**Who needs it**
We run rehabilitation clinics and build and service our own training equipment. Our therapists need a virtual reality gait and balance platform: a moving deck with a split-belt treadmill, fall protection, a powered entry bridge, a surround screen and motion capture.

**Use**
- Users up to 150 kg; 1500 N anywhere on the deck's edge. Deck at least 2.6 m across.
- From mid height, one axis at a time: ±200 mm level, ±150 mm vertical, ±15° tilt, ±20° turn; 0.4 m/s, 35°/s, 5 m/s².
- Two belts, each at least 450 x 1600 mm, at most 25 mm apart, 4.5 m/s. Separate three-axis forces, 3 kN vertical per foot.
- Harness point at least 2.0 m above the belts, for a 6 kN fall.
- Entry 800 mm wide, bridged within 30 s. Guardrails 1.1 m high, for 1 kN sideways.
- Image over 180°, at least 4.5 m across and 2.6 m high.

**Safety**
- Stop functions to EN ISO 13849-1, PL d.
- After a power cut the user walks off within 2 minutes.

**Site**
- Indoor clinic, 8 hours a day.
- Existing round pit, 1370 mm deep and 4.4 m across, with a ladder recess.
- Room 7 x 8 m, 4 m high. Total mass below 2250 kg.
- 400 V three-phase, 15 kW.
- Our plug-in handrails must fit: four posts, 47.5 mm at the foot, 1040 mm apart along the belts and 1315 mm across.

**Business**
- Five a year; works cost about €180,000.
- Two technicians exchange a drive or a belt on site in one day.
- Our workshop cuts, machines, welds, paints and assembles. Regular suppliers offer castings, forgings, extrusions, mouldings, springs, gears, plating, textiles and electronics.

# The design

**What the deck weighs on its drives**

I allow 683 kg for the moving structure. With a 150 kg user that is 833 kg, or 8.2 kN. A surge of 5 m/s² adds 4.2 kN level, acting about 0.6 m above the upper joints. The harness case is separate: 6 kN at one point, which the deck must pass down without yielding.

**Six equal legs in a shallow pit**

Stacked slides, lift and gimbal would need several different drives, and each lower stage would carry all those above it. Six legs between two frames repeat one unit, 30 a year.

The pit decides the leg's layout. Drawn in, a leg is 770 mm between joints and spans 598 mm level, so it rises √(770² − 598²) = 485 mm. The parked deck then stands 1130 mm above the pit floor, 240 mm below the room. A motor in line with the screw would add at least 238 mm of motor and brake. On the same joint circles the parked deck would rise by 326 mm, almost to the bridge. The motor therefore lies beside the barrel, behind a toothed belt.

A stroke of 305 mm with mid height at 197 mm of lift gives these strokes at the limits:

- ±190 mm heave: 4 to 287 mm
- ±240 mm surge: 18 to 298 mm
- ±230 mm sway: 6 to 302 mm
- ±19° tilt: 8 to 280 mm
- ±23° yaw: 13 to 299 mm

**Force and speed in a leg**

Parked, gravity takes 8.2 / 6 / 0.63 = 2.2 kN per leg on average, and a user at the deck's edge adds about 2 kN to the nearest one. Surge adds about 1.7 kN and its overturning moment 2.3 kN. Even if all four peaked in one leg, that is about 8 kN, and only for moments. A 10 N m servomotor, 24:32 teeth and a 10 mm lead give 10 x 1.33 x 2π / 0.01 x 0.9 = 7.5 kN rated, and 22.6 kN at the motor's peak. At 3600 rpm the leg runs at 0.45 m/s; heave at 0.4 m/s asks for 0.33.

Hydraulics could do this too, but would bring a pump and oil into a clinic.

Each end has a cardan joint on needle bearings, and a swivel at the rod lets the leg twist. At peak a trunnion takes 11.3 kN at 12 mm from the cross, about 175 MPa in its 20 mm journal, so it is case-hardened 16MnCr5. The rod's piston slides in an octagonal barrel whose flats stop it turning. Polyurethane buffers stand 3 mm beyond each end of the stroke.

**Two treadmills that weigh separately**

One frame under both belts would mix the feet. Each half therefore has its own frame, force plate and four three-axis cells of 5 kN. A 3 kN step on the belt's inner edge, right over a roller, loads one cell with 3 x 1.32 x 1.11 = 4.4 kN, plus roughly 0.3 kN of the treadmill's own weight.

The belts are 500 mm wide over 1800 mm boards, 20 mm apart. An 18 N m motor through 22:44 teeth gives 32 N m, or 520 N at the belt; a 150 kg user at a friction of 0.2 needs 300 N. At 5 m/s the motor turns at about 1530 rpm. A guide strip in grooved rollers holds the belt sideways. Thin leaves at one end of the force plate give as it warms, so that heat doesn't load the cells. The border strips' undersides lie 4 mm higher than the belts, and the strips rest only on the deck.

**A light deck under a heavy fall**

The deck frame is 16 m of 50 x 100 x 4 profile. In aluminium that is 49 kg, in steel 142 kg, and the legs would have to move the difference. The steel carrier below takes the concentrated loads.

The harness point lies ahead of all four feet of the arch. With hinged feet, 6 kN pushes each side foot down with 4.6 kN and lifts each entry foot with 1.6 kN. A steel outrigger therefore carries a post 118 mm inside each side foot, and every foot has an M16 bolt through a socket in its deck arm.

The hoop is one bent 50 x 6 tube. With its corners taken as hinges, the bar sees 6 x 0.87 / 4 = 1.3 kN m. At the eye's hole, with the sleeve welded in, that is about 250 MPa, so it is S355.

**An entry that never touches the deck**

A hinged flap would rest on the deck and tie it to the room. I choose a sliding bridge: it runs out 875 mm on two profile rails and stops about 14 mm from the rim, with the deck docked level. At 40 mm/s that takes 22 s. The walkway is 914 mm between kerbs.

Its room end lies 42.6 mm above the floor, a step on which patients would trip. A ramp at 1:12 therefore travels with the bridge. Its toe is 6 mm high, so it is (42.6 - 6) x 12 = 439 mm long, in gritted paint. Its four ribs clear the floor by 3 mm and settle on it under a foot; whether a clinic's floor is even enough for that is to be tested.

A 38 x 5 handrail post sees 1 kN x 1025 mm / 3799 mm³ = 270 MPa. That rules out S235, so posts and feet are S355.

Behind the screen, the cloth alone would let a person fall into the pit. Two more rows of the screen's arcs therefore join its posts as knee and top rail, 590 and 1120 mm up. Midway between two posts, 1 kN gives 1 x 1.9 / 4 = 0.47 kN m, about 150 MPa at the arc's vent hole. At a post it gives 1.1 kN m, about 125 MPa above the foot. The foot is 12 mm of S355 with four anchors, of which the two that are pulled take about 4.5 kN each.

**Making five a year**

The cost aim rules out dies and patterns for 30 to 60 pieces a year. Forks, pistons and glands are milled from blocks, barrels are sawn from drawn cylinder profile, and frames are sawn or laser cut and welded. Leg pads, cell seats and rail seats are faced after welding, because weld distortion would otherwise shift joints and load the cells. Motors, screws, bearings, cells, rails, truss, cameras and projectors are bought.

**Power, stops and moving cables**

Drives sit in a ventilated box inside the base frame. Each leg's cables hang in a loop between two clips, and two looms serve the deck. A safety relay rated PL e and two contactors in series take the stops; a second relay removes torque from legs and belts while the bridge is out. In a power cut the brakes close. On command a 48 V supply levels the deck and raises it at 15 mm/s, 23 s from parked, and a battery runs the bridge out.

**Assembly and service**

The order is base, drive box, legs, triangle and carrier, deck, treadmill halves, arch, then the room's equipment. A cover beside each leg's thrust lid opens the belt and the motor's screws with the leg in place. Once the end panels and the side strips are off, a treadmill half comes out whole for a new belt.

**Check against the brief**

- Deck 3.0 m across: met.
- Ranges: met one axis at a time, as listed. Speeds: 0.4 m/s, and 0.35 m/s at a joint 0.57 m out at 35°/s, lie below the leg's 0.45 m/s: met. Acceleration with a 150 kg user: to be tested.
- Edge load: 46 MPa in the longest arm. To be tested, because the two arms along the crosswise centre line have no rim lugs, so the rim spans 686 mm there between two screws.
- Belt size, gap and speed: met. Foot force: 4.7 of 5 kN in the worst cell, not shown, as the motor's uneven weight and the deck's acceleration come on top. They have to be worked out, and larger cells chosen if the sum passes 5 kN; accuracy to be tested.
- Harness point 2.25 m above the belts: met. 6 kN fall: to be tested with a proof pull.
- Entry 914 mm, 22 s: met. Rails at least 1.10 m above the walking surface, but for their curved ends: met along the pit and behind the screen, but missed at three places: only a plastic chain closes the entry itself, only the top rail the ladder's gap, and on each side of the bridge about 0.37 m is open below the top rail's curved end, between the bridge's handrail and the first rail post. A self-closing gate, locked until the bridge is docked, must replace the chain; it has to be worked out for 1 kN. 1 kN: the posts hold, at 270 MPa on the bridge, 300 MPa at the pit and 125 MPa behind the screen; their feet and anchors are to be tested. At the pit one anchor of each foot is pulled with 1 kN x 1148 / 120 = 9.6 kN: its approval must cover that in the clinic's concrete, or the feet need four anchors.
- Screen 5.0 x 2.9 m over 180°: met; that the three projectors fill it is to be tested.
- PL d: not shown; each stop function has to be calculated to EN ISO 13849-1, through to drives and brakes, and validated. Leaving after a power cut (45 s of motion): to be tested.
- Pit: the deck reaches 1.74 m from the centre at full surge, of 2.2 m, met. The ladder stands 0.6 m behind the pit's wall, so the recess must be measured. Room: about 6 x 7.1 x 3.4 m. With the bridge parked, its walkway ends 3.59 m from the pit's centre and the ramp 3.59 + 0.44 = 4.03 m, just over half the room's 8 m, so the pit's place in the room must be checked. Mass: 2065 kg estimated. The gates and the rails beside the ladder and the bridge add roughly 30 kg and six screw brakes 20 kg. These 2115 kg lie less than a tenth below the limit: to be weighed.
- Supply: belts 5.8 kW and heave 3.6 kW, together 9.4 of 15 kW, met by calculation; combined peaks to be tested.
- Handrail posts: sockets of 48 mm at the given spacing, met as drawn. The posts have 0.5 mm of play, so the sockets must be bored after welding.
- Eight hours a day: the life of screws, bearings and toothed belts has to be worked out. The one-day exchange: to be tested. A treadmill half weighs roughly 135 kg and needs a hoist.
- Works cost: not costed; to be added up against €180,000 before release.

Some weak spots remain. Both kinds of toothed belt work right at their ratings, and must be wider unless their life proves long enough. If a leg's belt tears, the motor's brake no longer holds that leg, so each ball screw needs a brake of its own that closes when this happens. Its room has to be worked out, as a longer leg raises the parked deck. The swivel and thrust bearings' static ratings at 22.6 kN need the supplier's confirmation. The deck frame is nearly 3 m each way and needs a wide way in; the clinic has to confirm one, or the frame must be divided. At the ladder, only the top rail closes the gap, so the way to it needs a self-closing gate too, and a rail on each side, where about 0.3 m is open between stile and rail post. Beside the bridge, each first rail post needs short rails that reach to about 0.1 m from the bridge's handrail. How this gate and these rails are held has to be worked out for 1 kN.

The model that follows doesn't have the screw brakes, the two gates or the rails beside the ladder and the bridge yet. Each of them prevents a fall, so the platform can't be released for use until all are in.

design.py (build123d, millimetres) builds the pieces and their assembly, and ends with product, the parts list, where each made piece names the folder of its shop programs. Its other words: bodies: what moves as one, the first standing still; joins: how the copies of a body hold; joints: a tree, each at 0 in the pose drawn; loops: pins that close a linkage; couples: gears, screws, belts and cables; cables: drawn only; order: each copy with the way it comes from, and how far; show: about six seconds of the product at work; stands: false if it is held, hung or bolted down; mounted: what a wall, door or bench holds; carries: the load of its use; yearly: how many are made in a year; spec: the ratings, loads, sizes and flows of such a product; drives: what moves each axis; tools: tool points with their payload. Part 1 of 6:

FILE: design.py
"""Virtual reality gait and balance platform: a six-legged motion base under a split-belt treadmill, with its
deck, harness arch, sliding bridge, pit rails, ladder, screen and camera truss.
All heights count from the floor of the pit. That lies PIT_Z above the product's lowest point, the tips of the anchors
set in it. Pit and room floor are the building's and are not drawn: what stands on the room floor is anchored at FLOOR_Z.
The walker faces +y."""

import math
from collections import defaultdict, namedtuple
from functools import cache

from build123d import *


# A straight hollow bar along x, w across y and h high. Its ends may be mitred or bevelled.
Bar = namedtuple("Bar", "w h wall r length mitre bevel_start bevel_end", defaults=(0, 0, 0))
Tube = namedtuple("Tube", "d wall")
# A drilled hole; tap and sink (countersink) are diameters.
Drilled = namedtuple("Drilled", "at along d depth tap tap_depth pitch sink reamed", defaults=(0, 0, 0, 0, False))
# A toothed belt drive; tooth is (width at the root, width at the tip, depth).
Drive = namedtuple("Drive", "pitch width teeth small large land back tooth")


def sin(degrees):
    return math.sin(math.radians(degrees))


def cos(degrees):
    return math.cos(math.radians(degrees))


def polar(radius, angle, across=0, z=0):
    """The point at that radius and angle, moved across counter-clockwise."""
    return Vector(radius * cos(angle) - across * sin(angle), radius * sin(angle) + across * cos(angle), z)


def grid(xs, ys):
    return [(x, y) for x in xs for y in ys]


def both(size):
    return (-size, size)


def pitch_radius(drive, teeth):
    return teeth * drive.pitch / (2 * math.pi)


def centres(drive):
    """The distance between the shafts that a stock belt gives."""
    free = drive.pitch * (drive.teeth - (drive.small + drive.large) / 2)
    step = pitch_radius(drive, drive.large - drive.small)
    return (free + math.sqrt(free**2 - 8 * step**2)) / 4


X, Y, Z = Vector(1, 0, 0), Vector(0, 1, 0), Vector(0, 0, 1)

# Metric threads: pitch, tapping drill, clearance hole (ISO 273 medium)
PITCH = {3: 0.5, 4: 0.7, 5: 0.8, 6: 1, 8: 1.25, 10: 1.5, 12: 1.75, 16: 2, 20: 2.5}
TAP_DRILL = {3: 2.5, 4: 3.3, 5: 4.2, 6: 5, 8: 6.8, 10: 8.5, 12: 10.2, 16: 14}
CLEAR = {3: 3.4, 4: 4.5, 5: 5.5, 6: 6.6, 8: 9, 10: 11, 12: 13.5, 16: 17.5, 20: 22}
KEY = {3: 2.5, 4: 3, 5: 4, 6: 5, 8: 6, 10: 8, 12: 10}  # ISO 4762 sockets
HEAD = {3: 5.5, 4: 7, 5: 8.5, 6: 10, 8: 13, 10: 16, 12: 18}  # ISO 4762 heads
HEXAGON = {5: (8, 3.5, 4.7), 6: (10, 4, 5.2), 8: (13, 5.3, 6.8), 10: (16, 6.4, 8.4), 12: (18, 7.5, 10.8), 16: (24, 10, 14.8), 20: (30, 12.5, 18)}  # across flats, bolt head, nut
WASHER = {5: (5.3, 10, 1), 6: (6.4, 12, 1.6), 8: (8.4, 16, 1.6), 10: (10.5, 20, 2), 12: (13, 24, 2.5), 16: (17, 30, 3), 20: (21, 37, 3)}  # ISO 7089
LARGE_WASHER, WIDE_WASHER = (8.4, 23, 4), (6.4, 18, 1.6)  # DIN 6340, ISO 7093
SINK = 2.24  # ISO 10642 head, in diameters
LEAD_IN = 0.5
DOWEL, DOWEL_TIGHT, DOWEL_FREE = (8, 16), 7.98, 8.02  # ISO 2338, and the holes that it is pressed and slid into
DOWEL_SLOT = (12, 8.05)  # milled; it locates one way only
VENT = 6  # hole in each closed hollow of a weldment

FLOOR_Z = 1370  # room floor above the pit floor

# Hexapod
BASE_R, BASE_SPREAD = 850, 100  # lower joints: radius of each pair, half their spacing
TOP_R, TOP_SPREAD = 560, 90  # upper joints
BASE_ANGLES = (90, 210, 330)
TOP_ANGLES = (150, 270, 30)
LEG_LENGTH, STROKE = 770, 305  # joint to joint, drawn in
LEAN, SWING = (-30, 12), 28  # the lower joints' room; no set of strokes asks more than -25 to 5 and 26
WORK_LIFT = 197  # working height above the parked deck

# Base frame
BASE_PLATE_T, BASE_PLATE_R, BASE_PLATE_SIDE = 12, 995, 665  # to the corner edges and to the long edges
BASE_CORNER = Bar(100, 50, 5, 10, 300, 30)
BASE_INSET = BASE_R * cos(60) + BASE_CORNER.length / 2 * sin(60)
BASE_BEAM = BASE_CORNER._replace(length=2 * BASE_R * sin(60) - BASE_CORNER.length * cos(60))
PAD_T, PAD_R, BASE_PAD, TOP_PAD = 18, 20, (150, 370), (150, 340)  # faced after welding
ANCHORS = [polar(955, a, s) for a in BASE_ANGLES for s in both(100)] + [polar(633, a) for a in TOP_ANGLES]  # nine M20
STUD_L, STUD_OUT = 210, 40  # a resin anchor's stud, and how far it stands above the pit floor
PIT_Z = STUD_L - STUD_OUT  # the depth of the anchors in the concrete

# Cardan joints
CROSS, CROSS_H = 70, 36
THRUST_WASHER = (20.3, 36, 1.5)  # bore, outside, thickness
NEEDLE, NEEDLE_SEAT = (20, 26, 20), 25.96  # HK2020-2RS, sealed at both ends, and the bore that it is pressed into
FORK_IN, FORK_OUT, LUG_R, ROOT_R = 36.6, 57.6, 21, 2  # lugs' inner and outer faces
FRAME_THROAT, FRAME_FOOT, FRAME_FLANGE, FLANGE_BLEND = 64, 15, 104, 11
FRAME_SCREWS, FRAME_DOWELS = grid(both(42), both(42)), grid([0], both(42))
LEG_THROAT, LEG_FOOT = 43, 20
LEG_FORK_SCREWS = grid(both(11), both(45))
TRUNNION_D, TRUNNION_L, TRUNNION_HEAD, TRUNNION_SOCKET = 19.98, 23.1, (28, 3), (10, 6)
TRUNNION_PILOT, TRUNNION_THREAD = 15, 13  # the journal stands this deep in the cross; its thread only keeps it there
TRUNNION_WAY, TRUNNION_PORT = 4, 2  # grease runs from the cross's nipple along each trunnion, and out between the bearing's seals
FRAME_RISE = FRAME_THROAT + FRAME_FOOT

# Leg, along z from its lower joint, with the motor towards +x
LEG_DRIVE = Drive(8, 20, 60, 24, 32, 0.69, 1.5, (5, 2.8, 3.2))  # GT 8M-480: 330 N of pull rated, 980 N peak
MOTOR_X, MOTOR_SLOT = centres(LEG_DRIVE), 8  # each motor slides in slots to tension its belt
LEAD, SCREW_D, SCREW_LENGTH, JOURNAL = 10, 25, 430, 20
LID_Z, LID_T = LEG_THROAT + LEG_FOOT, 10
CASE_Z = LID_Z + LID_T
CASE_POCKET, CASE_H, BOSS_H = 39, 51, 20
CASE_XS, CASE_W, CASE_R = (-54, 201), 138, 14
POCKET_XS, POCKET_W, POCKET_R, PULLEY_WAY, WASHER_WAY = (-47, 195), 94, 20, 70, 24
# The lid carries the leg. The cover beside it comes off with the leg in place, and opens the belt and the motor's screws.
LID_END, LID_SCREWS = 52, grid([-30, 35], both(58))
COVER_T, COVER_GAP, COVER_SCREWS = 3, 0.5, grid([105, 150], both(58))
CASE_CLIP = (5, 14)  # a cable clip's screw in each side of the case, along it and above the lid; the upper one is used
MOTOR_Z = CASE_Z + CASE_H
PULLEY_Z, PULLEY_FLANGE, PULLEY_PLAY, PULLEY_HUB = CASE_Z + 11, 1.5, 1, 8
THRUST_BEARING = (20, 47, 14)  # 7204 B, a matched pair
CAP_GAP = 1  # the outer rings stand so far out of the boss: the cap clamps them even at their least width, 0.5 less
SHOULDER_Z = MOTOR_Z + BOSS_H + CAP_GAP
BEARING_Z = SHOULDER_Z - 2 * THRUST_BEARING[2]
LOCKNUT = (32, 8)  # M20 x 1
CAP_T, CAP_BORE, CAP_SPIGOT, CAP_SCREWS = 6, 38, 5, grid(both(27), both(14))
# Octagons, as (across the flats, across the diagonal flats)
BARREL, BARREL_BORE, SPIGOT, GUIDE_RING, PISTON = (80, 106), (70, 76), (69.9, 74), (69.8, 73), (68.5, 74)
BARREL_WALL, BARREL_SCREWS = (BARREL[0] - BARREL_BORE[0]) / 2, grid(both(32), both(32))
# Polyurethane, 95 Shore A: squeezed 12 mm, a ring takes the 140 J of a leg at full speed with about 22 kN
BUFFER, BUFFER_SEAT, OVERRUN = (43, 64, 30), 44, 3
STRIKER_Z, STRIKER_T, STRIKER_BORE = SHOULDER_Z + CAP_T + BUFFER[2] + OVERRUN, 5, 30
NUT_D, NUT_L, NUT_FLANGE, NUT_FLANGE_T, NUT_PCD = 40, 64, 62, 12, 51  # DIN 69051 nut 25 x 10
NUT_SCREWS = [polar(NUT_PCD / 2, a) for a in range(45, 360, 90)]
PISTON_Z = STRIKER_Z + STRIKER_T + NUT_FLANGE_T
PISTON_W, PISTON_R, GUIDE_RING_H, PISTON_CROWN, PISTON_H = 50, 7, 44, 54, 72  # a square shank, a crown above it, and the buffer's neck
GREASE_D, GREASE_Z = 4, 22  # the way to the nut lines up with the barrel's nipple when the leg is drawn in
ROD_D, ROD_BORE, ROD_L = 39.95, 28, 376  # between its shoulders
ROD_THREAD, ROD_PITCH, ROD_THREAD_L, RELIEF = 36, 1.5, 18, 3
ROD_Z = PISTON_Z + PISTON_H
GLAND_Z = PISTON_Z + PISTON_CROWN + BUFFER[2] + STROKE + OVERRUN
GLAND_SPIGOT, GLAND_H = 20, 40
BARREL_L = GLAND_Z + GLAND_SPIGOT - MOTOR_Z
BUSH, WIPER = (40, 44, 30), (40, 50, 7)
# The switches see the striker and the piston's crown, and trip half way from each end of the stroke to its buffer
SWITCH_D, SWITCH_LEAD = 12, 3.5  # a switch trips while the edge that it sees is still so far short of its axis
SWITCH_Z = (STRIKER_Z - OVERRUN / 2 - SWITCH_LEAD, PISTON_Z + PISTON_CROWN + STROKE + OVERRUN / 2 + SWITCH_LEAD)
HEAD_Z, HEAD_D, HEAD_H, HEAD_THREAD_L, HEAD_SEAT = ROD_Z + ROD_L, 60, 56, 19, 29
SWIVEL_BEARING = (20, 47, 20.6)  # 3204 2RS
CIRCLIP = (49.5, 1.75, 1.85)  # DIN 472 47: groove, ring, groove width
SWIVEL_Z = HEAD_Z + HEAD_SEAT
PIN_COLLAR, PIN_STUD, PIN_TAIL, PIN_SOCKET = 28, 19, 9, (8, 6)
PIN_SHOULDER = LEG_LENGTH - LID_Z - SWIVEL_Z

# Servomotors: 130 flange, 110 pilot, 145 bolt circle
MOTOR_W, MOTOR_PILOT, MOTOR_PILOT_H, MOTOR_FLANGE = 130, 110, 3.5, 14
MOTOR_SCREWS = [polar(145 / 2, a) for a in range(45, 360, 90)]
SHAFT_D, SHAFT_L, KEY_W, KEY_L, KEY_SUNK, KEY_BACK = 22, 45, 6, 25, 3.5, 3  # DIN 6885 key 6 x 6
LEG_MOTOR_L, BELT_MOTOR_L, MOTOR_CAP_L = 160, 250, 78
MOTOR_BEARING = (25, 52, 15)  # 6205
SOCKET_XS, SOCKET_BACK, SOCKET_REACH = both(24), 24, 34  # angled sockets: power, feedback
PLUGS = {"Leg power": (23, 28, 52), "Belt power": (40, 47, 75), "Feedback": (17, 22, 45)}  # thread, outside, length; none fits another's socket
MOTOR_TORQUE, MOTOR_PEAK, BELT_TORQUE, BELT_PEAK = 10, 30, 18, 74  # N m
MOTOR_RPM, EFFICIENCY = 3600, 0.9

# Heights of the stack
BASE_PAD_Z = BASE_PLATE_T + BASE_CORNER.h
LOWER_Z = BASE_PAD_Z + PAD_T + FRAME_RISE
LEG_SPAN = (polar(TOP_R, 60, -TOP_SPREAD) - polar(BASE_R, 0, BASE_SPREAD)).length
UPPER_Z = LOWER_Z + math.sqrt(LEG_LENGTH**2 - LEG_SPAN**2)  # the centre of motion
TRIANGLE_Z = UPPER_Z + FRAME_RISE + PAD_T

# Upper triangle (1.5 m sides, corners cut off) and carrier
TOP_CORNER = Bar(80, 50, 4, 8, 260, 30)
TOP_INSET = TOP_R * cos(60) + TOP_CORNER.length / 2 * sin(60)
TOP_BEAM = TOP_CORNER._replace(length=2 * TOP_R * sin(60) - TOP_CORNER.length * cos(60))
MOUNT, MOUNT_T, CARRIER_PAD_T, MOUNT_SCREWS, MOUNT_DOWEL = (140, 170), 14, 10, grid(both(55), both(62)), 62  # both faced after welding
CARRIER_Z = TRIANGLE_Z + TOP_CORNER.h + MOUNT_T + CARRIER_PAD_T
RAIL_X, CELL_Y = 605, 800
CARRIER_SIDE = Bar(80, 80, 4, 8, 2 * CELL_Y + 100)
CARRIER_CROSS = CARRIER_SIDE._replace(length=2 * RAIL_X - CARRIER_SIDE.w)
CROSS_YS = (-CELL_Y, -TOP_R, TOP_R * sin(30), CELL_Y)
SEAT, SEAT_SCREW = (70, 146, 10), 58  # faced after welding, all in one plane
SEAT_Z = CARRIER_Z + CARRIER_SIDE.h + SEAT[2]
CELL, CELL_XS, CELL_SCREW, CELL_THREADS = (60, 140, 50), (115, 447), 20, 17
POST_YS = (-700, 0, 700)
OUTRIGGER, OUTRIGGER_POST_X = CARRIER_SIDE._replace(length=600), 1200  # under each side foot of the arch

# Treadmill half, the right one; the left is the same, turned about z
BELT_W, BELT_T, BELT_X = 500, 2.5, 10
# A K10 guide strip inside the belt runs in a groove of both rollers and of the board; each is (wide, narrow, deep)
V_GUIDE_X, V_GUIDE, ROLLER_GROOVE, BOARD_GROOVE = 460, (10, 5.6, 6), (11.5, 6.8, 6.5), (12, 12, 7)
ROLLER_Y, ROLLER_D, ROLLER_BORE, CROWN = 975, 120, 101, 0.5
FORCE_Z, FORCE_T, FORCE_L = SEAT_Z + CELL[2], 20, 1780
# At the idler's end each cell is screwed to an island on four leaves, which give lengthwise as the plate warms
ISLAND, LEAF, LEAF_GAP, LEAF_R = (64, 70), (55, 3), 10, 6.5
FORCE_WINDOWS, FORCE_WINDOW = (-555, -185, 185, 555), (400, 300)
DECK_Z = FORCE_Z + 175
BELT_Z = DECK_Z - 4
ROLLER_Z = BELT_Z - BELT_T - ROLLER_D / 2
INNER_X, INNER_T, OUTER_X, OUTER_T, SIDE_L = 1, 6, 555, 12, 2080  # side plates; the inner ones show between the belts
SPAN_X = INNER_X + INNER_T
SPAN = OUTER_X - SPAN_X
INNER_TOP, OUTER_TOP = BELT_Z - 1, DECK_Z - 10
SIDE_WINDOWS, SIDE_WINDOW = (-645, -215, 215, 645), (330, 70)
NOTCH, NOTCH_Y = (60, 15), 900  # in the inner plate's top edge
FORCE_SCREW_YS = (-870, -730, -360, 0, 360, 730, 870)
BOARD, BOARD_X, BOARD_R = (498, 1800, 18), 11, 3  # wear board
FACING_T, FACING_HOLE = 1.5, 14  # the belt slides on a phenolic facing; the board's screws lie under it, near the belt's edges
BED_BAR, BED_YS, BED_SCREW, BOARD_SCREW_XS = (20, 60), (-860, -430, 0, 430, 860), 17, (36, 490)
BED_Z = BELT_Z - BELT_T - FACING_T - BOARD[2] - BED_BAR[1] / 2
HUB_L, HUB_FLANGE, HUB_LIP, HUB_PRESS = 22, 3, 44, 0.08
SHELL_X, SHELL_L = BELT_X + HUB_FLANGE, BELT_W - 2 * HUB_FLANGE  # the crown lies under the belt's middle
ROLLER_BEARING = (25, 52, 15)  # 6205 2RS
AXLE_D, AXLE_END_D, AXLE_OUT = 30, 20, 10
# A link on each end of the idler's axle reaches round the belt; its draw bolt passes the tension bar, with the nuts outside
DRAW_LINK, DRAW_EYE, DRAW_IN, DRAW_D, DRAW_L = (100, 50, 6, 36), 82, 26, 12, 70  # angle: legs, wall, sawn width
TENSION_Y, TAIL_Y, TAIL_TOP, SLACK, TAKE_UP = -1090, -1105, 38, 30, 20  # as drawn the belt is stretched 0.5 %
BELT_DRIVE = Drive(8, 36, 80, 22, 44, 0.69, 1.7, (5, 2.8, 3.2))  # 8M-640 with carbon cords: 640 N of pull rated, 2640 N peak
PULLEY_BOSS, PULLEY_SEAT = 3, 12  # the boss keeps the toothed belt clear of the walking belt; the screws' heads sit on the seat
PULLEY_X = BELT_X + BELT_W + PULLEY_BOSS
PULLEY_SCREWS = [polar(34, a) for a in range(45, 360, 90)]
SPACER_D, SPACER_L = 20, 55
# A bracket on the force plate's end carries the motor's tail, by two threads so far behind its flange
BRACKET, BRACKET_SCREW_XS, MOTOR_SUPPORTS, SUPPORT_THREAD = (120, 130, ROLLER_Y - MOTOR_W / 2 - FORCE_L / 2), (-45, 0, 45), (160, 220), 14
BELT_MOTOR_Z = ROLLER_Z - centres(BELT_DRIVE)
BELT_SPEED = 5000

# Deck
DECK_R, RIM_W, RIM_H, PANEL_T = 1500, 20, 35, 18
PANEL_R, PANEL_Z, SEAM = DECK_R - RIM_W, DECK_Z - PANEL_T, 0.25
RIM_LUG, RIM_SCREW_R = (110, 24, 15), 1488  # the rim lies on lugs that are welded beside the arms, and is screwed from below
OPENING_X, OPENING_Y = 578, 1045
DECK_RAIL = Bar(50, 100, 4, 4, 2610, 0, 30, 30)
END_RAIL, END_RAIL_Y = Bar(50, 100, 4, 4, 2 * RAIL_X - DECK_RAIL.w), 1170
LONG_ARM, MID_ARM, SHORT_ARM, NOSE_ARM = (Bar(50, 100, 4, 4, n, 0, 0, 30) for n in (760, 590, 280, 245))
ARM_X, MID_ARM_Y = RAIL_X + DECK_RAIL.w / 2, 740
ARM_SCREW, NOSE_SCREWS, END_RAIL_SCREW = 480, (65, 155), 400  # panel screws, along the arms
CORNER_SCREW_IN, CORNER_SCREW_Y = 15, 1300  # an end panel's outer corners are screwed to the rails' tips, which are drilled for either side
FRAME_Z = PANEL_Z - DECK_RAIL.h / 2
POST_FOOT_T = 15
DECK_POST = Bar(100, 50, 4, 4, round(PANEL_Z - DECK_RAIL.h - SEAT_Z - POST_FOOT_T, 3))
STRIP_T, STRIP_IN, STRIP_OUT, STRIP_L, STRIP_Y, STRIP_CORNER = 5, 512, 705, 2144, 28, 35
STRIP_PAIR_YS, STRIP_PAIR_X = (-620, -187, 187, 620), 681  # from the strip's middle; the inner screw of each pair lies over the rail
STRIP_SCREW_YS = [STRIP_Y + y for y in (-990, *STRIP_PAIR_YS, 990)]
HANDRAIL_SOCKET, HANDRAIL_DEEP = 55, 92  # square bar, welded beside the rail
HANDRAIL_HOLES, HANDRAIL_D = [(ARM_X + HANDRAIL_SOCKET / 2, STRIP_Y + y) for y in both(520)], 48
END_STRIP_W, END_SCREW_XS, END_SCREW_Y = 125, range(-490, 491, 245), 1070
BLOCK, BLOCK_X, BLOCK_Y, BLOCK_SCREW = (55, 90, 20), 677, 943, 25  # BLOCK_Y from the strip's middle
PLUG_AT, PLUG_D = (803, 897), 50

# Harness arch, for a 6 kN fall. Half the hoop, from the middle of its top bar, as the bender's table gives it.
HOOP, SIDE_LEG, TIE = Tube(50, 6), Tube(48.3, 4), Tube(42.4, 3.2)
HOOP_LEAN = 44
HOOP_HALF = [("FEED", 335), ("BEND", 78, 100), ("FEED", 200), ("TURN", 79), ("BEND", 40.4, 3300)]
SIDE_FOOT, SIDE_R, SIDE_JOINT = (1318, -380), 3900, 100  # SIDE_JOINT: down the hoop's straight from its corner
TIE_Z, STOP_Z, SLEEVE_Z = 1090, 1300, (78, 2140, 2085)  # above the deck
STOP_BOX, STOP_WALL, STOP_BUTTON_Y, PAUSE_BUTTON_Y = (66, 130, 56), 3, 30, -32
STOP_PAD_T, STOP_SCREWS = 6, grid(both(25), both(56))  # the box is screwed to a pad on the leg, through the sleeve
SLEEVE_D, TIE_SLEEVE_D, TIE_SLEEVE_BORE, COPE = 80, 70, 41, 0.3
ARCH_FOOT = (90, 8, 66, 64, 53, 12)  # flange, its height, collar, height, socket, its depth
FOOT_BORE, FOOT_FLOOR = 36, 28
FOOT_SOCKET, FOOT_SOCKET_OUT, FOOT_BOLT_L = (80, 36), 4, 150  # head in the panel, shank welded through the arm
EYE_SLEEVE = (12.5, 18, 54)  # welded through the hoop at each eye: bore, outside, length
CORNER_EYE = 15  # down the straight from the corner
EYE_BOLTS = {12: (30, 10, 54, 30), 8: (20, 6, 36, 20)}  # DIN 580: collar, its height, ring outside, inside
HOOK, CHAIN_HOOK, SMALL_HOOK = (80, 16, 40, 10), (58, 12, 32, 6), (42.5, 11, 15, 5)  # inside: length, narrow end, wide end; wire
LANYARD_L, LANYARD_X, TAIL_L, TAIL_X = 1060, -12, 900, 22

# Sliding bridge, about the middle of its length
BRIDGE_Y, BRIDGE_TRAVEL = -3018, 875
KERB_X, KERB_W, KERB_L, KERB_Z, KERB_T, KERB_SIDE_T, KERB_GAP, KERB_TIP_R = 536, 158, 1526, 150, 8, 4, 16, 40
KERB_SIDE_SHORT = 63  # the tips of the kerbs' tops pass over the docked deck; their walls stop before its rim
KERB_SIDE_L = KERB_L - KERB_W / 2 - KERB_SIDE_SHORT
KERB_SIDE_Y = (KERB_W / 2 - KERB_SIDE_SHORT) / 2
WALK_W, WALK_T, MAT_T, WALK_L, WALK_Y, WALK_Z, WALK_SLOPE, WALK_R = 2 * KERB_X - KERB_W, 5, 3, 1200, 30, 66, 3, DECK_R + 15
RIB, RIB_YS = Bar(40, 20, 2, 4, 2 * KERB_X - KERB_W), (-400, 50, 500)
# The ramp at the walkway's room end: run for each mm of fall, plate, gap to the floor, height of its toe, gap to walkway and kerbs
RAMP_RUN, RAMP_T, RAMP_GAP, RAMP_TOE, RAMP_PLAY = 12, 5, 3, 6, 2
RAMP_RIB, RAMP_RIB_XS = (8, 120, 340), (-390, -130, 130, 390)  # thickness, reach under the walkway and under the ramp
SILL, SILL_X, SILL_Y = (190, 620, 12), 560, 383
SILL_LANE, SILL_JACKS = (60, 1), grid([72], both(190))  # the carriages' milled lane, wide and deep, and the levelling screws
GUIDE_X, GUIDE_BEAM, GUIDE_Y = 495, Bar(50, 80, 5, 8, 1380), -10
RAIL_SEAT = (30, GUIDE_BEAM.length, 11)  # both are faced and drilled in one holding, once the bridge is welded
RAIL, RAIL_SCREW_YS = (23, 22, 1380), (*range(-660, 541, 240), 660)  # size 25 profile rail
CARRIAGE, CARRIAGE_YS, CARRIAGE_SCREWS = (48, 84, 40), (-158, 242), grid(both(17.5), both(17.5))
SILL_ANCHORS = grid([72], (-280, -95, 95, 280))  # outside the kerb
ACTUATOR, ACTUATOR_Y, ACTUATOR_Z, ACTUATOR_SCREW = (44, 1080, 44), 140, 90, 400
LUG, LUG_Y = (40, 10, 50), 300
LANE_X, LANE_Y = 543, 250  # the energy chain lies between guide beam and actuator, and is fixed on the sill
HAND_X, HAND_POST_YS, HAND_Z, HAND_KNEE_Z = 543, (-552, 573), 1035, 495  # heights above the kerb
HAND_TABLE = [("FEED", 45), ("BEND", 90, 75), ("FEED", 1280), ("BEND", 40, 75), ("FEED", 14)]
HAND_START_Y = -745
CHAIN_EYE_Z, LINK, LINKS, CHAIN_SPREAD = 930, (42, 11, 6), 11, 6  # link: inside length, inside width, wire
SIGN, CHAIN_SEAT, SIGN_SEAT = (145, 175, 2), 1.5, 0.3

# Pit rails; angles run from -y
TOP_RAIL, POST, KNEE = Tube(48.3, 3.2), Tube(38, 5), Tube(26.9, 2.6)  # posts and feet are S355, for 1 kN sideways at the top
RAIL_R, RAIL_Z, KNEE_Z, TOE, TOE_Z = 2520, 1148, 640, (4, 90), 75
POST_ANGLE, POST_STEP = 22, 22.4
RAIL_OVER, CURL_R, CURL, CURL_END, CLAMP_L = (0.9, 0.1), 75, 75, 30, 75  # the rail runs on past its end posts and curls down
FOOT, FOOT_SCREW = (140, 60, 10), 50
TOE_OVER, TOE_STUB, PAD_D = 1.2, 130, 60
PENDANT, PENDANT_Z = (28, 56, 180), 1060

# Ladder, in its recess at the front left
LADDER_ANGLE, LADDER_R, LADDER_W, LADDER_BACK, LADDER_TOP, LADDER_BEND = 237.3, 2815, 664, 485, 1120, 110
STILE, RUNG, RUNG_STEP = Tube(33.7, 2.6), Tube(25, 2), 280
PLUG_DOME = 3  # how far a tube's plug stands out; each stile stands on one
STRAP, STRAP_L, STRAP_ANCHORS = (40, 40, 4), 540, (-225, -95, 95, 225)

# Screen
SCREEN_R, SCREEN_H, SCREEN_Y, CLOTH_T = 2520, 2900, 170, 0.5
SCREEN_FOOT, SCREEN_FOOT_SCREW = (150, 140, 12), 50  # four anchors, for 1 kN on the rails behind the cloth
SCREEN_POST = Bar(60, 40, 3, 3, SCREEN_H - SCREEN_FOOT[2])
SCREEN_RING, SCREEN_ANGLES = Bar(40, 40, 2, 2, 0), range(0, 181, 45)
RING_ZS = (1.5 * SCREEN_RING.h, SCREEN_H - SCREEN_RING.h / 2)
ARCS = [(RING_ZS[0], 1), (590, 1), (1120, 1), (RING_ZS[1], -1)]  # height, and the way the tabs point; the middle two are knee and top rail
RING_TAB, RING_BOLTS = (40, 110, 5), (40, 75)  # each arc bolts to its posts, so far from its own middle
CRUSH_TUBE, CRUSH_TUBE_L = Tube(14, 2.5), SCREEN_POST.h - SCREEN_POST.wall  # round each bolt, in through one wall of the post
TAPE_T, TAPE_W, POST_TAPE_ANGLE = 1.5, 38, 0.4  # hook and loop tape holds the cloth all round

# Truss: 290 mm box truss, 50 mm chords
CHORD_D, CHORD_AT, BRACE_D, BAY, CONE = 50, 120, 20, 250, (32, 36)
COLLAR, TRUSS_PIN, TRUSS_PIN_IN = (53, 42), (11, 70), 22  # the coupler welded on each end of a chord, and its taper pin
TRUSS_LENGTHS, TRUSS_RUNS = (3000, 2500, 2000, 300), [(2000, 3000), (2500, 2000), (2000, 3000), (2000, 2500)]  # front, right, back, left
TRUSS_FOOT, CORNER_REACH, CORNER_DOWN = (310, 10), 190, 120
TRUSS_X, TRUSS_FRONT = sum(TRUSS_RUNS[0]) / 2 + CORNER_REACH, -2010
TRUSS_BACK = TRUSS_FRONT + sum(TRUSS_RUNS[1]) + 2 * CORNER_REACH
TRUSS_Z = FLOOR_Z + TRUSS_FOOT[1] + 300 + 2500 + CORNER_DOWN + CHORD_AT
CROSS_TUBE, CROSS_TUBE_L, CROSS_TUBE_YS, COUPLER_RISE = Tube(50, 5), 5720, (-1080, -700), 66
PROJECTOR, PROJECTOR_XS, PROJECTOR_PLATE, HANGER = (420, 330, 130), (-1890, 0, 1890), (340, 460, 4), 42
PROJECTOR_SCREWS, PROJECTOR_BOSS, PROJECTOR_TURNS = grid(both(110), both(100)), 10, (-55, 0, 55)
CAMERA_TILT, CAMERA_ARM, STEM = 25, 165, 150
# Cameras: corner that the beam starts from, the beam, the distance along it, outer (1) or inner chord, upper (1) or lower chord
CAMERAS = [(0, 2000, 1905, 1, -1), (0, 3000, 3407, 1, -1), (2, 2000, 1190, -1, 1), (2, 3000, 3180, -1, 1),
           (1, 2500, 420, -1, 1), (3, 2500, 4460, -1, 1), (1, 2500, 1790, 1, 1), (3, 2500, 3180, 1, 1), (1, 2000, 3900, -1, 1), (3, 2000, 980, -1, 1)]
NOTICE, NOTICE_Z = (300, 430, 3), 2900

# Electrics
SHEET_T, SHEET_R = 1.5, 1.5
BOX, BOX_LID_H, BOX_CABLE_Z = (660, 680, 240), 25, 185
DRIVE_XS, DRIVE_Y = [75 * (k - 3.5) for k in range(8)], 180
LEG_DRIVES, BELT_DRIVES = (0, 1, 2, 5, 6, 7), (3, 4)
# Units on the box's floor: their size and their places
GEAR = {"Servo drive": ((60, 170, 120), grid(DRIVE_XS, [DRIVE_Y])), "Power supply": ((60, 110, 110), [(-275, 0)]),
        "Battery unit": ((100, 110, 130), [(-180, 0)]), "Contactor": ((70, 80, 90), [(-80, 0), (5, 0)]), "Safety relay": ((45, 110, 100), [(80, 0), (135, 0)]),
        "Bridge driver": ((45, 90, 70), [(190, 0)]), "Motion controller": ((90, 110, 70), [(270, 0)]), "Supply breaker": ((54, 80, 75), [(-280, -150)]),
        "Leg breakers": ((324, 80, 75), [(-75, -150)]), "Belt breakers": ((108, 80, 75), [(160, -150)]), "Rescue supply": ((100, 200, 150), [(270, -200)])}
STOP_RELAY, HOME_RELAY = 0, 1  # which safety relay takes the stop buttons, and which the bridge's home switch
EAR = 9  # screw beyond the body of each unit
RESISTOR, RESISTOR_Y, RESISTOR_FEET = (490, 140, 120), 455, both(200)  # the braking resistor stands outside, behind the box
EARTH_BAR, EARTH_BAR_AT, EARTH_WAYS, EARTH_SCREW = (130, 12, 12), (-185, -235), range(-40, 41, 16), 57
BOX_EARTH, LID_EARTH, SHELF_EARTH = (-295, 100), (290, -240), (-100, -105)  # earth screws, on bare metal
PCB_T, STANDOFF = 1.6, 10
AMP_BOARD, AMP_XS, BOARD_INSET = (120, 90), both(68), 5
AMP_CELL_PLUGS, AMP_OUTPUT_PLUG = [(30, -38), (53, -15), (53, 15), (30, 38)], (-53, 0)
GROMMET, LEG_GLAND_YS, LOOM_XS, RESISTOR_GLAND = (40, 32), (-150, -60, 30), both(60), (290, 50)
# The cables that run together, each as (diameter, place in the bundle)
BUNDLES = {"Leg": [(10, -4, 0), (7, 5, 0), (4.5, 1.8, 6.2), (4.5, 1.8, -6.2)], "Loom": [(12, -5, 0), (7, 5.3, -3.6), (7, 5.3, 3.6), (6, 0.3, 7.9)],
           "Resistor": [(11, 0, 0)]}
# Cable glands: thread, its length, across flats, height. The seal has a hole for each cable, a little further apart than in the bundle.
GLANDS, GLAND_SPREAD = {"Leg": (40, 9, 45, 36), "Loom": (40, 9, 45, 36), "Resistor": (25, 8, 29, 27)}, 1.25
# P-clips hold both ends of each loop that moves: their bores; their width, lined band and legs
CLIPS, CLIP_W, CLIP_BAND, CLIP_LEGS = {"Leg": 18, "Loom": 22}, 15, 2.8, 2.2
BASE_CLIP, SHELF_CLIP = (640, 60), (80, 52)  # their screws: radius and across on the base plate, x and y under the shelf
LOOM_POST, LOOM_POST_Y, LOOM_CLIP_Z = (30, 300), -440, 280
# Panel sockets: thread, flange, reach, and their places on the front wall
SOCKETS = {"Power": (40, 60, 50, [(-230, 150), (-140, 150)]), "Bridge": (25, 32, 28, [(-75, 100)]), "Network": (16, 22, 14, [(130, 100)]),
           "Pendant": (16, 22, 18, [(75, 100)]), "Operator": (16, 22, 20, [(185, 100)])}
SOCKET_NUTS = {40: (46, 6), 25: (30, 4), 16: (19, 3)}  # across flats, height
# Three fans in the rear wall draw 340 m3/h in through front and sides: 650 W warm it by 6 K
FAN, FAN_BORE, FAN_XS, FAN_Z = (120, 38, 52.5), 116, (-200, 0, 200), 150
SLOT_W, SLOT_STEP, SLOT_Z = 8, 12, 20  # too narrow for a finger
FRONT_INLET, SIDE_INLET = ((-225, -75, 75, 225), 130, 5), (40, 160, 10)  # along the wall, length, rows
SHELF, SHELF_Y = (380, 280, 4), 180
AMP_COVER, AMP_Y, AMP_FLANGE = (320, 160, 60), 140, 20


# ---------------------------------------------------------------- features that many pieces share

UP = (Align.CENTER, Align.CENTER, Align.MIN)


def frame(at, z, x=None):
    return Plane(at, x_dir=x, z_dir=z).location


def plain(at, along, d, depth, sink=0):
    return Drilled(Vector(at), Vector(along), d, depth, sink=sink)


def through(at, along, m, thick):
    """A clearance hole for a screw of size m."""
    return plain(at, along, CLEAR[m], thick + 0.4 * m + 1)


def sunk(at, along, m, thick):
    """A clearance hole, countersunk for ISO 10642."""
    return through(at, along, m, thick)._replace(sink=SINK * m)


def tapped(at, along, m, deep):
    """A blind thread, drilled three pitches deeper."""
    return Drilled(Vector(at), Vector(along), TAP_DRILL[m], deep + 3 * PITCH[m], m, deep, PITCH[m])


def tapped_through(at, along, m, thick):
    return tapped(at, along, m, thick + 2 * PITCH[m])


def reamed(at, along, d, thick):
    """A dowel's hole, right through."""
    return plain(at, along, d, thick + 3)._replace(reamed=True)


def cope(at, along, d, reach=60):
    """The hole saw's cut that seats a tube's end on another tube."""
    return plain(Vector(at) - Vector(along) * reach, along, d + COPE, 2 * reach + 0.3 * d)


@cache
def drill_body(d, depth, tap, tap_depth, pitch, sink):
    mouth, point = (tap or d) / 2, 0.3 * d
    side = [(sink / 2, 0), (mouth, sink / 2 - mouth)] if sink else [(mouth, 0)]
    side += [(mouth, tap_depth), (d / 2, tap_depth)] if tap else []
    outline = [(0, 0), *side, (d / 2, depth), (0, depth + point)]
    return Solid.revolve(Face(Wire.make_polygon([(r, 0, z) for r, z in outline])), 360, Axis.Z)


def drill(holes):
    """Cuts a table of holes in the piece that is being built."""
    if holes:
        add([drill_body(*h[2:8]).moved(frame(h.at, h.along) * Rot(0, 0, 40)) for h in holes], mode=Mode.SUBTRACT)


def rod(d, z0, z1, x=0, y=0, mode=Mode.ADD):
    with Locations((x, y, z0)):
        Cylinder(d / 2, z1 - z0, align=UP, mode=mode)


def bore(d, z0, z1, x=0, y=0):
    rod(d, z0, z1, x, y, Mode.SUBTRACT)


def slab(w, l, z0, z1, r=0, x=0, y=0, mode=Mode.ADD):
    """A rectangular block with corners of radius r."""
    outline = Wire.make_polygon([(x + a * w / 2, y + b * l / 2, z0) for a, b in ((-1, -1), (1, -1), (1, 1), (-1, 1))])
    face = Face(outline)
    extrude(face.fillet_2d(r, face.vertices()) if r else face, z1 - z0, dir=Z, mode=mode)


def turned(outline, mode=Mode.ADD):
    """Revolves a list of (diameter, z) about z."""
    revolve(Face(Wire.make_polygon([(d / 2, 0, z) for d, z in outline])), Axis.Z, mode=mode)


def hexagon(flats, z0, z1, mode=Mode.ADD):
    corners = [polar(flats / 2 / cos(30), a, 0, z0) for a in range(0, 360, 60)]
    extrude(Face(Wire.make_polygon(corners)), z1 - z0, dir=Z, mode=mode)


def octagon_corners(size, z=0):
    flats, diagonal = size
    return [polar(flats / 2, a, s, z) for a in (0, 90, 180, 270) for s in both(diagonal * cos(45) - flats / 2)]


def octagon(size, z=0):
    return Wire.make_polygon(octagon_corners(size, z))


def prism(size, z0, z1, mode=Mode.ADD):
    extrude(Face(octagon(size, z0)), z1 - z0, dir=Z, mode=mode)


def strut(d, start, end):
    way = Vector(end) - Vector(start)
    return Solid.make_cylinder(d / 2, way.length, Plane(start, z_dir=way))


def bar_section(bar):
    with BuildSketch() as section:
        RectangleRounded(bar.w, bar.h, bar.r)
        if bar.r > bar.wall:
            RectangleRounded(bar.w - 2 * bar.wall, bar.h - 2 * bar.wall, bar.r - bar.wall, mode=Mode.SUBTRACT)
        else:
            Rectangle(bar.w - 2 * bar.wall, bar.h - 2 * bar.wall, mode=Mode.SUBTRACT)
    return section.sketch


def tube_section(tube):
    with BuildSketch() as section:
        Circle(tube.d / 2)
        if tube.wall:
            Circle(tube.d / 2 - tube.wall, mode=Mode.SUBTRACT)
    return section.sketch


def sawn_bar(bar, holes=()):
    """Centred on the origin. Mitres leave the +y side the longer, bevels the top."""
    section = Plane.YZ * bar_section(bar)
    with BuildPart() as part:
        extrude(section, bar.length / 2 + max(bar.w, bar.h), both=True)
        for end, bevel in ((-1, bar.bevel_start), (1, bar.bevel_end)):
            normal = (end, -math.tan(math.radians(bar.mitre)), -math.tan(math.radians(bevel)))
            split(bisect_by=Plane((end * bar.length / 2, 0, 0), z_dir=normal), keep=Keep.BOTTOM)
        drill(holes)
    return part.part


def side_vent(bar, side=-1):
    return [plain((0, side * bar.w / 2, 0), -side * Y, VENT, bar.wall + 2)]


def sawn_tube(tube, length, holes=()):
    section = tube_section(tube)
    with BuildPart() as part:
        extrude(section, length)
        drill(holes)
    return part.part


def plate(w, l, t, r=0, holes=(), cut=()):
    """A flat rectangle on z = 0; cut lists (x, y, d) of holes that the laser cuts."""
    with BuildPart() as part:
        slab(w, l, 0, t, r)
        for x, y, d in cut:
            bore(d, 0, t, x, y)
        drill(holes)
    return part.part


def ring(bore_d, outer_d, height):
    with BuildPart() as part:
        turned([(bore_d, 0), (outer_d, 0), (outer_d, height), (bore_d, height)])
    return part.part


def bend_path(table, start=Vector(), heading=Z, toward=X):
    """The centre line that a bender's table gives, and the way its last bend points at the end."""
    edges, at = [], Vector(start)
    for word, size, *radius in table:
        if word == "FEED":
            edges.append(Edge.make_line(at, at + heading * size))
        elif word == "TURN":
            toward = toward.rotate(Axis((0, 0, 0), heading), size)
        else:
            points = [at + (heading * sin(a) + toward * (1 - cos(a))) * radius[0] for a in (0, size / 2, size)]
            edges.append(Edge.make_three_point_arc(*points))
            heading, toward = heading * cos(size) + toward * sin(size), toward * cos(size) - heading * sin(size)
        at = edges[-1] @ 1
    return edges, toward


def swept(section, edges, x_dir=None):
    """A section run along straights and arcs."""
    face, parts = (Plane(edges[0] @ 0, x_dir=x_dir, z_dir=edges[0] % 0) * section).face(), []
    for edge in edges:
        if edge.geom_type == GeomType.LINE:
            parts.append(Solid.extrude(face, edge @ 1 - edge @ 0))
            face = face.translate(edge @ 1 - edge @ 0)
        else:
            axis = Axis(edge.arc_center, (edge @ 0 - edge.arc_center).cross(edge % 0))
            angle = math.degrees(edge.length / edge.radius)
            parts.append(Solid.revolve(face, angle, axis))
            face = face.rotate(axis, angle)
    return parts[0].fuse(*parts[1:], glue=True) if parts[1:] else parts[0]


def bent_tube(tube, table, holes=(), heading=Z, toward=X):
    body = swept(tube_section(tube), bend_path(table, Vector(), heading, toward)[0])
    with BuildPart() as part:
        add(body)
        drill(holes)
    return part.part


def rolled(section, radius, start, end, holes=()):
    """A section, w along the radius, rolled about z from one angle to another."""
    face = Plane(polar(radius, start), x_dir=polar(1, start), z_dir=polar(-1, start + 90)) * section
    with BuildPart() as part:
        revolve(face, Axis.Z, end - start)
        drill(holes)
    return part.part


def other_hand(piece):
    with BuildPart() as part:
        add(piece)
        mirror(about=Plane.YZ, mode=Mode.REPLACE)
    return part.part


def tray(w, l, h, flange=0):
    """Folds four walls up from a floor of w x l outside; the two at +x and -x may end in flanges turned outward."""
    inner, outer = SHEET_R, SHEET_R + SHEET_T
    slab(w - 2 * outer, l - 2 * outer, 0, SHEET_T)
    for angle, out, along in ((0, w, l), (90, l, w), (180, w, l), (270, l, w)):
        table = [("BEND", 90, inner + SHEET_T / 2)]
        if flange and angle % 180 == 0:
            table += [("FEED", h - 2 * outer), ("TURN", 180), ("BEND", 90, inner + SHEET_T / 2), ("FEED", flange - inner)]
        else:
            table += [("FEED", h - outer)]
        edges = bend_path(table, polar(out / 2 - outer, angle, 0, SHEET_T / 2), polar(1, angle), Z)[0]
        add(swept(Face.make_rect(SHEET_T, along - 2 * outer), edges, Z))


# ---------------------------------------------------------------- standard parts


def make_screw(kind, d, length):
    """The head bears on z = 0 and the shank points to -z."""
    tip = [(0, -length), (d - 1.2, -length), (d, 0.6 - length)]
    point = [(0, -length), (0.4, -length), (d, 1.2 * d - length)]
    with BuildPart() as screw:
        if kind == "ISO4762":
            turned([*tip, (d, 0), (HEAD[d], 0), (HEAD[d], 0.9 * d), (0.9 * HEAD[d], d), (0, d)])
            hexagon(KEY[d], 0.45 * d, d, Mode.SUBTRACT)
        elif kind == "ISO10642":
            turned([*tip, (d, -(SINK - 1) * d / 2), (SINK * d, 0), (0, 0)])
            hexagon(0.65 * d, -0.45 * d, 0, Mode.SUBTRACT)
        elif kind == "ISO7380":
            turned([*tip, (d, 0), (1.75 * d, 0), (1.75 * d, 0.08 * d), (1.58 * d, 0.22 * d), (0.75 * d, 0.55 * d), (0, 0.55 * d)])
            hexagon(0.6 * d, 0.2 * d, d, Mode.SUBTRACT)
        elif kind == "ISO4017":
            turned([*tip, (d, 0), (0, 0)])
            hexagon(HEXAGON[d][0], 0, HEXAGON[d][1])
        elif kind == "ISO4026":
            turned([*tip, (d, 0), (0, 0)])
            hexagon(0.5 * d, -0.6 * d, 0, Mode.SUBTRACT)
        elif kind == "WOOD":
            turned([*point, (d, -d / 2), (2 * d, 0), (0, 0)])
            hexagon(0.6 * d, -0.4 * d, 0, Mode.SUBTRACT)
        else:  # TAPPING
            turned([*point, (d, 0), (1.9 * d, 0), (1.9 * d, 0.48 * d), (1.27 * d, 0.83 * d), (0, 0.83 * d)])
            hexagon(0.6 * d, 0.35 * d, d, Mode.SUBTRACT)
    return screw.part


def make_nut(d, flats=None, height=None):
    with BuildPart() as nut:
        hexagon(flats or HEXAGON[d][0], 0, height or HEXAGON[d][2])
        bore(d, 0, height or HEXAGON[d][2])
    return nut.part


def make_stop_nut(d):
    """With a nylon insert."""
    flats, _, height = HEXAGON[d]
    with BuildPart() as nut:
        hexagon(flats, 0, height)
        turned([(0, height), (0.94 * flats, height), (0.8 * flats, 1.2 * d), (0, 1.2 * d)])
        bore(d, 0, 1.2 * d)
    return nut.part


def make_dowel():
    d, length = DOWEL
    with BuildPart() as dowel:
        turned([(0, 0), (d - 1.6, 0), (d, 0.8), (d, length - 0.8), (d - 1.6, length), (0, length)])
    return dowel.part


def make_grease_nipple():
    """DIN 71412 A M6; the hexagon seats on z = 0."""
    with BuildPart() as nipple:
        turned([(2.5, 3), (2.5, -5.5), (4.8, -5.5), (6, -4.9), (6, 3), (4.9, 4.4), (4.9, 5.8), (6.5, 6.8), (6.5, 7.9), (3.2, 10.5), (2, 10.5), (2, 10),
                (0, 10), (0, 3)])
        with BuildSketch():
            RegularPolygon(3.5, 6, major_radius=False, rotation=30)
            Circle(1.25, mode=Mode.SUBTRACT)
        extrude(amount=3)
        with Locations((0, 0, 9.6)):
            Sphere(0.9)  # the ball that closes it
    return nipple.part


def make_bearing_ring(size, inner):
    """One ring of a ball bearing; the outer one takes in the balls and seals."""
    d, outside, wide = size
    split_d = d + 0.32 * (outside - d)
    return ring(d, split_d, wide) if inner else ring(split_d + 0.06, outside, wide)


def make_needle_bearing():
    d, outside, wide = NEEDLE
    with BuildPart() as part:
        turned([(d + 1, 0), (outside, 0), (outside, wide), (d + 1, wide), (d + 1, wide - 1.5), (d, wide - 1.5), (d, 1.5), (d + 1, 1.5)])
    return part.part


def make_circlip():
    with BuildPart() as clip:
        rod(CIRCLIP[0], 0, CIRCLIP[1])
        bore(CIRCLIP[0] - 7, 0, CIRCLIP[1], y=-0.9)
        for x in both(7):
            rod(6, 0, CIRCLIP[1], x, -19.8)
            bore(2.5, 0, CIRCLIP[1], x, -19.8)
        slab(7.3, 20, 0, CIRCLIP[1], y=-20, mode=Mode.SUBTRACT)
    return clip.part


def key_body(shaft, z0):
    """The outline of a key, sunk in the +x side of a shaft from z0 up."""
    with BuildSketch(Plane.YZ.offset(shaft / 2 - KEY_SUNK), mode=Mode.PRIVATE) as outline:
        with Locations((0, z0 + KEY_L / 2)):
            SlotOverall(KEY_L, KEY_W, rotation=90)
    return outline.sketch


def make_key():
    """Its underside lies on z = 0, its length along x."""
    with BuildPart() as key:
        with BuildSketch():
            SlotOverall(KEY_L, KEY_W)
        extrude(amount=KEY_W)
        chamfer(key.faces().filter_by(Plane.XY).edges(), 0.3)
    return key.part


def belt_point(drive, s, h):
    """The point s along the belt's pitch line and h outside it. The large pulley is at the origin, the small one on +x."""
    r1, r2, c = pitch_radius(drive, drive.large), pitch_radius(drive, drive.small), centres(drive)
    a = math.degrees(math.asin((r1 - r2) / c))
    run, wrap = c * cos(a), r2 * math.radians(180 - 2 * a)
    if s < run:
        return polar(r1 + h, 90 - a, -s)
    if s < run + wrap:
        return X * c + polar(r2 + h, 90 - a - math.degrees((s - run) / r2))
    if s < 2 * run + wrap:
        return X * c + polar(r2 + h, a - 90, run + wrap - s)
    return polar(r1 + h, a - 90 - math.degrees((s - 2 * run - wrap) / r1))

def tooth_angle(drive, small):
    """Where a tooth of the belt lies on that pulley."""
    axis, r = X * centres(drive) * small, pitch_radius(drive, drive.small if small else drive.large)
    teeth = [belt_point(drive, (k + 0.5) * drive.pitch, 0) - axis for k in range(drive.teeth)]
    tooth = min(teeth, key=lambda p: (p - X * (r if small else -r)).length)
    return math.degrees(math.atan2(tooth.Y, tooth.X))


def make_toothed_belt(drive):
    root, tip, deep = drive.tooth
    flank = [(-root / 2, 0), (-tip / 2, deep), (tip / 2, deep), (root / 2, 0)]
    teeth = [belt_point(drive, (k + 0.5) * drive.pitch + s, -drive.land - h) for k in range(drive.teeth) for s, h in flank]
    r1, r2 = (pitch_radius(drive, n) + drive.back for n in (drive.large, drive.small))
    a, b = belt_point(drive, 0, drive.back), belt_point(drive, math.sqrt(centres(drive) ** 2 - (r1 - r2) ** 2), drive.back)
    with BuildPart() as belt:
        with BuildLine() as back:
            Line(a, b)
            ThreePointArc(b, (centres(drive) + r2, 0), (b.X, -b.Y))
            Line((b.X, -b.Y), (a.X, -a.Y))
            ThreePointArc((a.X, -a.Y), (-r1, 0), a)
        extrude(Face(back.wire(), [Wire.make_polygon(teeth)]), drive.width, dir=Z)
    return belt.part


def pulley_height(drive):
    return drive.width + 2 * (PULLEY_FLANGE + PULLEY_PLAY)


def toothed_rim(drive, teeth, flanged=True):
    """Teeth with a groove on +x."""
    (root, tip, deep), r = drive.tooth, pitch_radius(drive, teeth) - drive.land
    flank = [(-root / 2 - 0.2, 0.03), (-tip / 2 - 0.3, deep + 0.25), (tip / 2 + 0.3, deep + 0.25), (root / 2 + 0.2, 0.03)]
    outline = [polar(r - h, 360 * (k + s / drive.pitch) / teeth) for k in range(teeth) for s, h in flank]
    extrude(Face(Wire.make_polygon(outline)), pulley_height(drive), dir=Z)
    for z in (0, pulley_height(drive) - PULLEY_FLANGE) if flanged else ():
        rod(2 * r + 7, z, z + PULLEY_FLANGE)


def keyed_bore(d, height):
    bore(d, 0, height)
    slab(d / 2 + 2.8, KEY_W, 0, height, x=d / 4 + 1.4, mode=Mode.SUBTRACT)


def make_motor_pulley(drive):
    top = pulley_height(drive) + PULLEY_HUB
    with BuildPart() as pulley:
        toothed_rim(drive, drive.small)
        rod(42, 0, top)
        keyed_bore(SHAFT_D, top)
        add(strut(5, (0, 0, top - PULLEY_HUB / 2), (0, 22, top - PULLEY_HUB / 2)), mode=Mode.SUBTRACT)  # M5 set screw
    return pulley.part


def make_screw_pulley():
    """It has no flanges, and slides into the belt."""
    with BuildPart() as pulley:
        toothed_rim(LEG_DRIVE, LEG_DRIVE.large, False)
        rod(28, 0, BEARING_Z - PULLEY_Z)  # the hub bears on the inner ring
        keyed_bore(JOURNAL, BEARING_Z - PULLEY_Z)
    return pulley.part


def make_roller_pulley():
    with BuildPart() as pulley:
        toothed_rim(BELT_DRIVE, BELT_DRIVE.large)
        rod(84, -PULLEY_BOSS, 0)
        rod(HUB_LIP - 0.05, -PULLEY_BOSS - 4, 0)  # pilot in the roller's hub
        bore(36, -PULLEY_BOSS - 4, pulley_height(BELT_DRIVE))
        for p in PULLEY_SCREWS:
            bore(CLEAR[6], -PULLEY_BOSS, pulley_height(BELT_DRIVE), p.X, p.Y)
            bore(11, PULLEY_SEAT, pulley_height(BELT_DRIVE), p.X, p.Y)
    return pulley.part


def make_ball_screw():
    """The shoulder lies on z = 0."""
    end = PULLEY_Z - LOCKNUT[1] - 1 - SHOULDER_Z
    keyway = key_body(JOURNAL, PULLEY_Z + KEY_BACK - SHOULDER_Z)
    with BuildPart() as screw:
        turned([(0, end), (JOURNAL - 1.2, end), (JOURNAL, end + 0.6), (JOURNAL, 0), (SCREW_D, 0), (SCREW_D, SCREW_LENGTH - 2),
                (SCREW_D - 4, SCREW_LENGTH), (0, SCREW_LENGTH)])
        extrude(keyway, KEY_W, mode=Mode.SUBTRACT)
    return screw.part


def make_ball_nut():
    """The flange seats on z = 0."""
    with BuildPart() as nut:
        rod(NUT_FLANGE, -NUT_FLANGE_T, 0)
        rod(NUT_D - 0.03, 0, NUT_L - NUT_FLANGE_T)
        bore(SCREW_D, -NUT_FLANGE_T, NUT_L)
        add(strut(GREASE_D, (0, 0, GREASE_Z), (-NUT_D, 0, GREASE_Z)), mode=Mode.SUBTRACT)
        for p in NUT_SCREWS:
            bore(CLEAR[6], -NUT_FLANGE_T, 0, p.X, p.Y)
    return nut.part


def make_locknut():
    with BuildPart() as nut:
        turned([(JOURNAL, 0), (LOCKNUT[0], 0), (LOCKNUT[0], LOCKNUT[1] - 2), (28, LOCKNUT[1]), (JOURNAL, LOCKNUT[1])])
        with PolarLocations(LOCKNUT[0] / 2, 4):
            Box(4, 4, LOCKNUT[1], align=UP, mode=Mode.SUBTRACT)
    return nut.part


def make_wiper():
    d, outside, high = WIPER
    with BuildPart() as wiper:
        turned([(d + 2, 0), (outside, 0), (outside, high), (d + 4, high), (d + 1, high + 2.5), (d, high + 2.5), (d, high + 1), (d + 2, high - 2)])
    return wiper.part


def make_limit_switch():
    """Inductive, M12 x 1; its locknut bears on z = 0."""
    with BuildPart() as switch:
        turned([(0, 0.5 - BARREL_WALL), (SWITCH_D, 0.5 - BARREL_WALL), (SWITCH_D, 26), (7, 28), (7, 32), (0, 32)])
        hexagon(17, 0, 4)
    return switch.part


def motor_sockets(kind, length):
    """The power and the feedback socket, as (plug, middle of the socket's mouth)."""
    return [(plug, Vector(x, MOTOR_W / 2 + 9 + PLUGS[plug][1] / 2, length - SOCKET_BACK - SOCKET_REACH)) for plug, x in zip((f"{kind} power", "Feedback"), SOCKET_XS)]


def motor_frame(kind, length):
    """Flange on z = 0 with four M8 threads, frame above it, and two angled sockets on the +y side that open towards the shaft's end."""
    slab(MOTOR_W, MOTOR_W, 0, length, 10)
    rod(MOTOR_PILOT - 0.03, -MOTOR_PILOT_H, 0)
    for p in MOTOR_SCREWS:
        slab(44, 44, MOTOR_FLANGE, length, 11, p.X * 1.23, p.Y * 1.23, Mode.SUBTRACT)
        bore(8, 0, MOTOR_FLANGE, p.X, p.Y)
    for plug, at in motor_sockets(kind, length):
        d, z = PLUGS[plug][0], at.Z + SOCKET_REACH
        add(strut(d + 3, (at.X, MOTOR_W / 2 - 1, z), (at.X, at.Y + d / 2 + 3, z)))
        rod(d, at.Z, z, at.X, at.Y)


def make_leg_motor_housing():
    d, outside, wide = MOTOR_BEARING
    with BuildPart() as housing:
        motor_frame("Leg", LEG_MOTOR_L)
        turned([(0, -MOTOR_PILOT_H), (d + 2, -MOTOR_PILOT_H), (d + 2, 2), (outside, 2), (outside, 2 + wide), (106, 2 + wide),
                (106, LEG_MOTOR_L - 3 - wide), (outside, LEG_MOTOR_L - 3 - wide), (outside, LEG_MOTOR_L - 3), (d + 2, LEG_MOTOR_L - 3),
                (d + 2, LEG_MOTOR_L), (0, LEG_MOTOR_L)], Mode.SUBTRACT)
    return housing.part


def make_leg_motor_stator():
    with BuildPart() as stator:
        turned([(70, 22), (98, 22), (98, 36), (106, 36), (106, 122), (98, 122), (98, 136), (70, 136), (70, 122), (65, 122), (65, 36), (70, 36)])
    return stator.part


def motor_shaft(outline):
    turned([(0, -SHAFT_L), (SHAFT_D - 1.2, -SHAFT_L), (SHAFT_D, 0.6 - SHAFT_L), (SHAFT_D, -2), (MOTOR_BEARING[0] - 0.04, -2), *outline])
    extrude(key_body(SHAFT_D, KEY_BACK - SHAFT_L), KEY_W, mode=Mode.SUBTRACT)


def make_leg_motor_rotor():
    """Shaft with its magnets, brake disc and the encoder's code disc under a centre bolt."""
    d, end = MOTOR_BEARING[0] - 0.04, LEG_MOTOR_L
    with BuildPart() as rotor:
        motor_shaft([(d, 17.05), (32, 17.05), (32, 36), (63, 36), (63, 122), (32, 122), (32, end - 18.05), (d, end - 18.05), (d, end - 1),
                     (19, end - 1), (19, end + 6), (80, end + 6), (80, end + 13), (19, end + 13), (19, end + 44), (9, end + 46), (9, end + 56),
                     (42, end + 56), (42, end + 58), (9, end + 58), (9, end + 66), (0, end + 66)])
    return rotor.part


def make_leg_motor_brake():
    with BuildPart() as brake:
        turned([(30, 0), (103, 0), (103, 43), (30, 43), (30, 13.2), (84, 13.2), (84, 5.8), (30, 5.8)])
        turned([(48, 22), (86, 22), (86, 38), (48, 38)], Mode.SUBTRACT)  # coil space
        bore(5, 30, 43, 33, 0)
    return brake.part


def make_leg_motor_encoder():
    with BuildPart() as encoder:
        turned([(22, 0), (58, 0), (58, 3), (50, 3), (50, 27), (12, 27), (12, 17), (45, 17), (45, 11), (22, 11)])
    return encoder.part


def make_leg_motor_cap():
    with BuildPart() as cap:
        turned([(110, 0), (118, 0), (116, MOTOR_CAP_L - 6), (106, MOTOR_CAP_L), (0, MOTOR_CAP_L), (0, MOTOR_CAP_L - 3), (103, MOTOR_CAP_L - 3),
                (110, MOTOR_CAP_L - 8)])
    return cap.part


def make_belt_motor_case():
    with BuildPart() as case:
        motor_frame("Belt", BELT_MOTOR_L)
        end = BELT_MOTOR_L + MOTOR_CAP_L
        turned([(0, BELT_MOTOR_L), (118, BELT_MOTOR_L), (116, end - 6), (106, end), (0, end)])  # over brake and encoder
        turned([(0, -MOTOR_PILOT_H), (25, -MOTOR_PILOT_H), (25, 30), (65, 30), (65, 220), (25, 220), (25, 245), (0, 245)], Mode.SUBTRACT)
        add([strut(8, (-MOTOR_W / 2, 0, z), (SUPPORT_THREAD - MOTOR_W / 2, 0, z)) for z in MOTOR_SUPPORTS], mode=Mode.SUBTRACT)
    return case.part


def make_belt_motor_rotor():
    d = MOTOR_BEARING[0] - 0.04
    with BuildPart() as rotor:
        motor_shaft([(d, 30.05), (63, 30.05), (63, 219.95), (d, 219.95), (d, 244), (0, 244)])
    return rotor.part


def make_motor_plug(name):
    """A cable plug; the socket's end lies on z = 0."""
    d, outside, length = PLUGS[name]
    with BuildPart() as plug:
        turned([(d, -10), (outside, -10), (outside, 14), (outside - 3, 16), (outside - 3, length - 12), (0.68 * outside, length), (0, length), (0, 0), (d, 0)])
    return plug.part
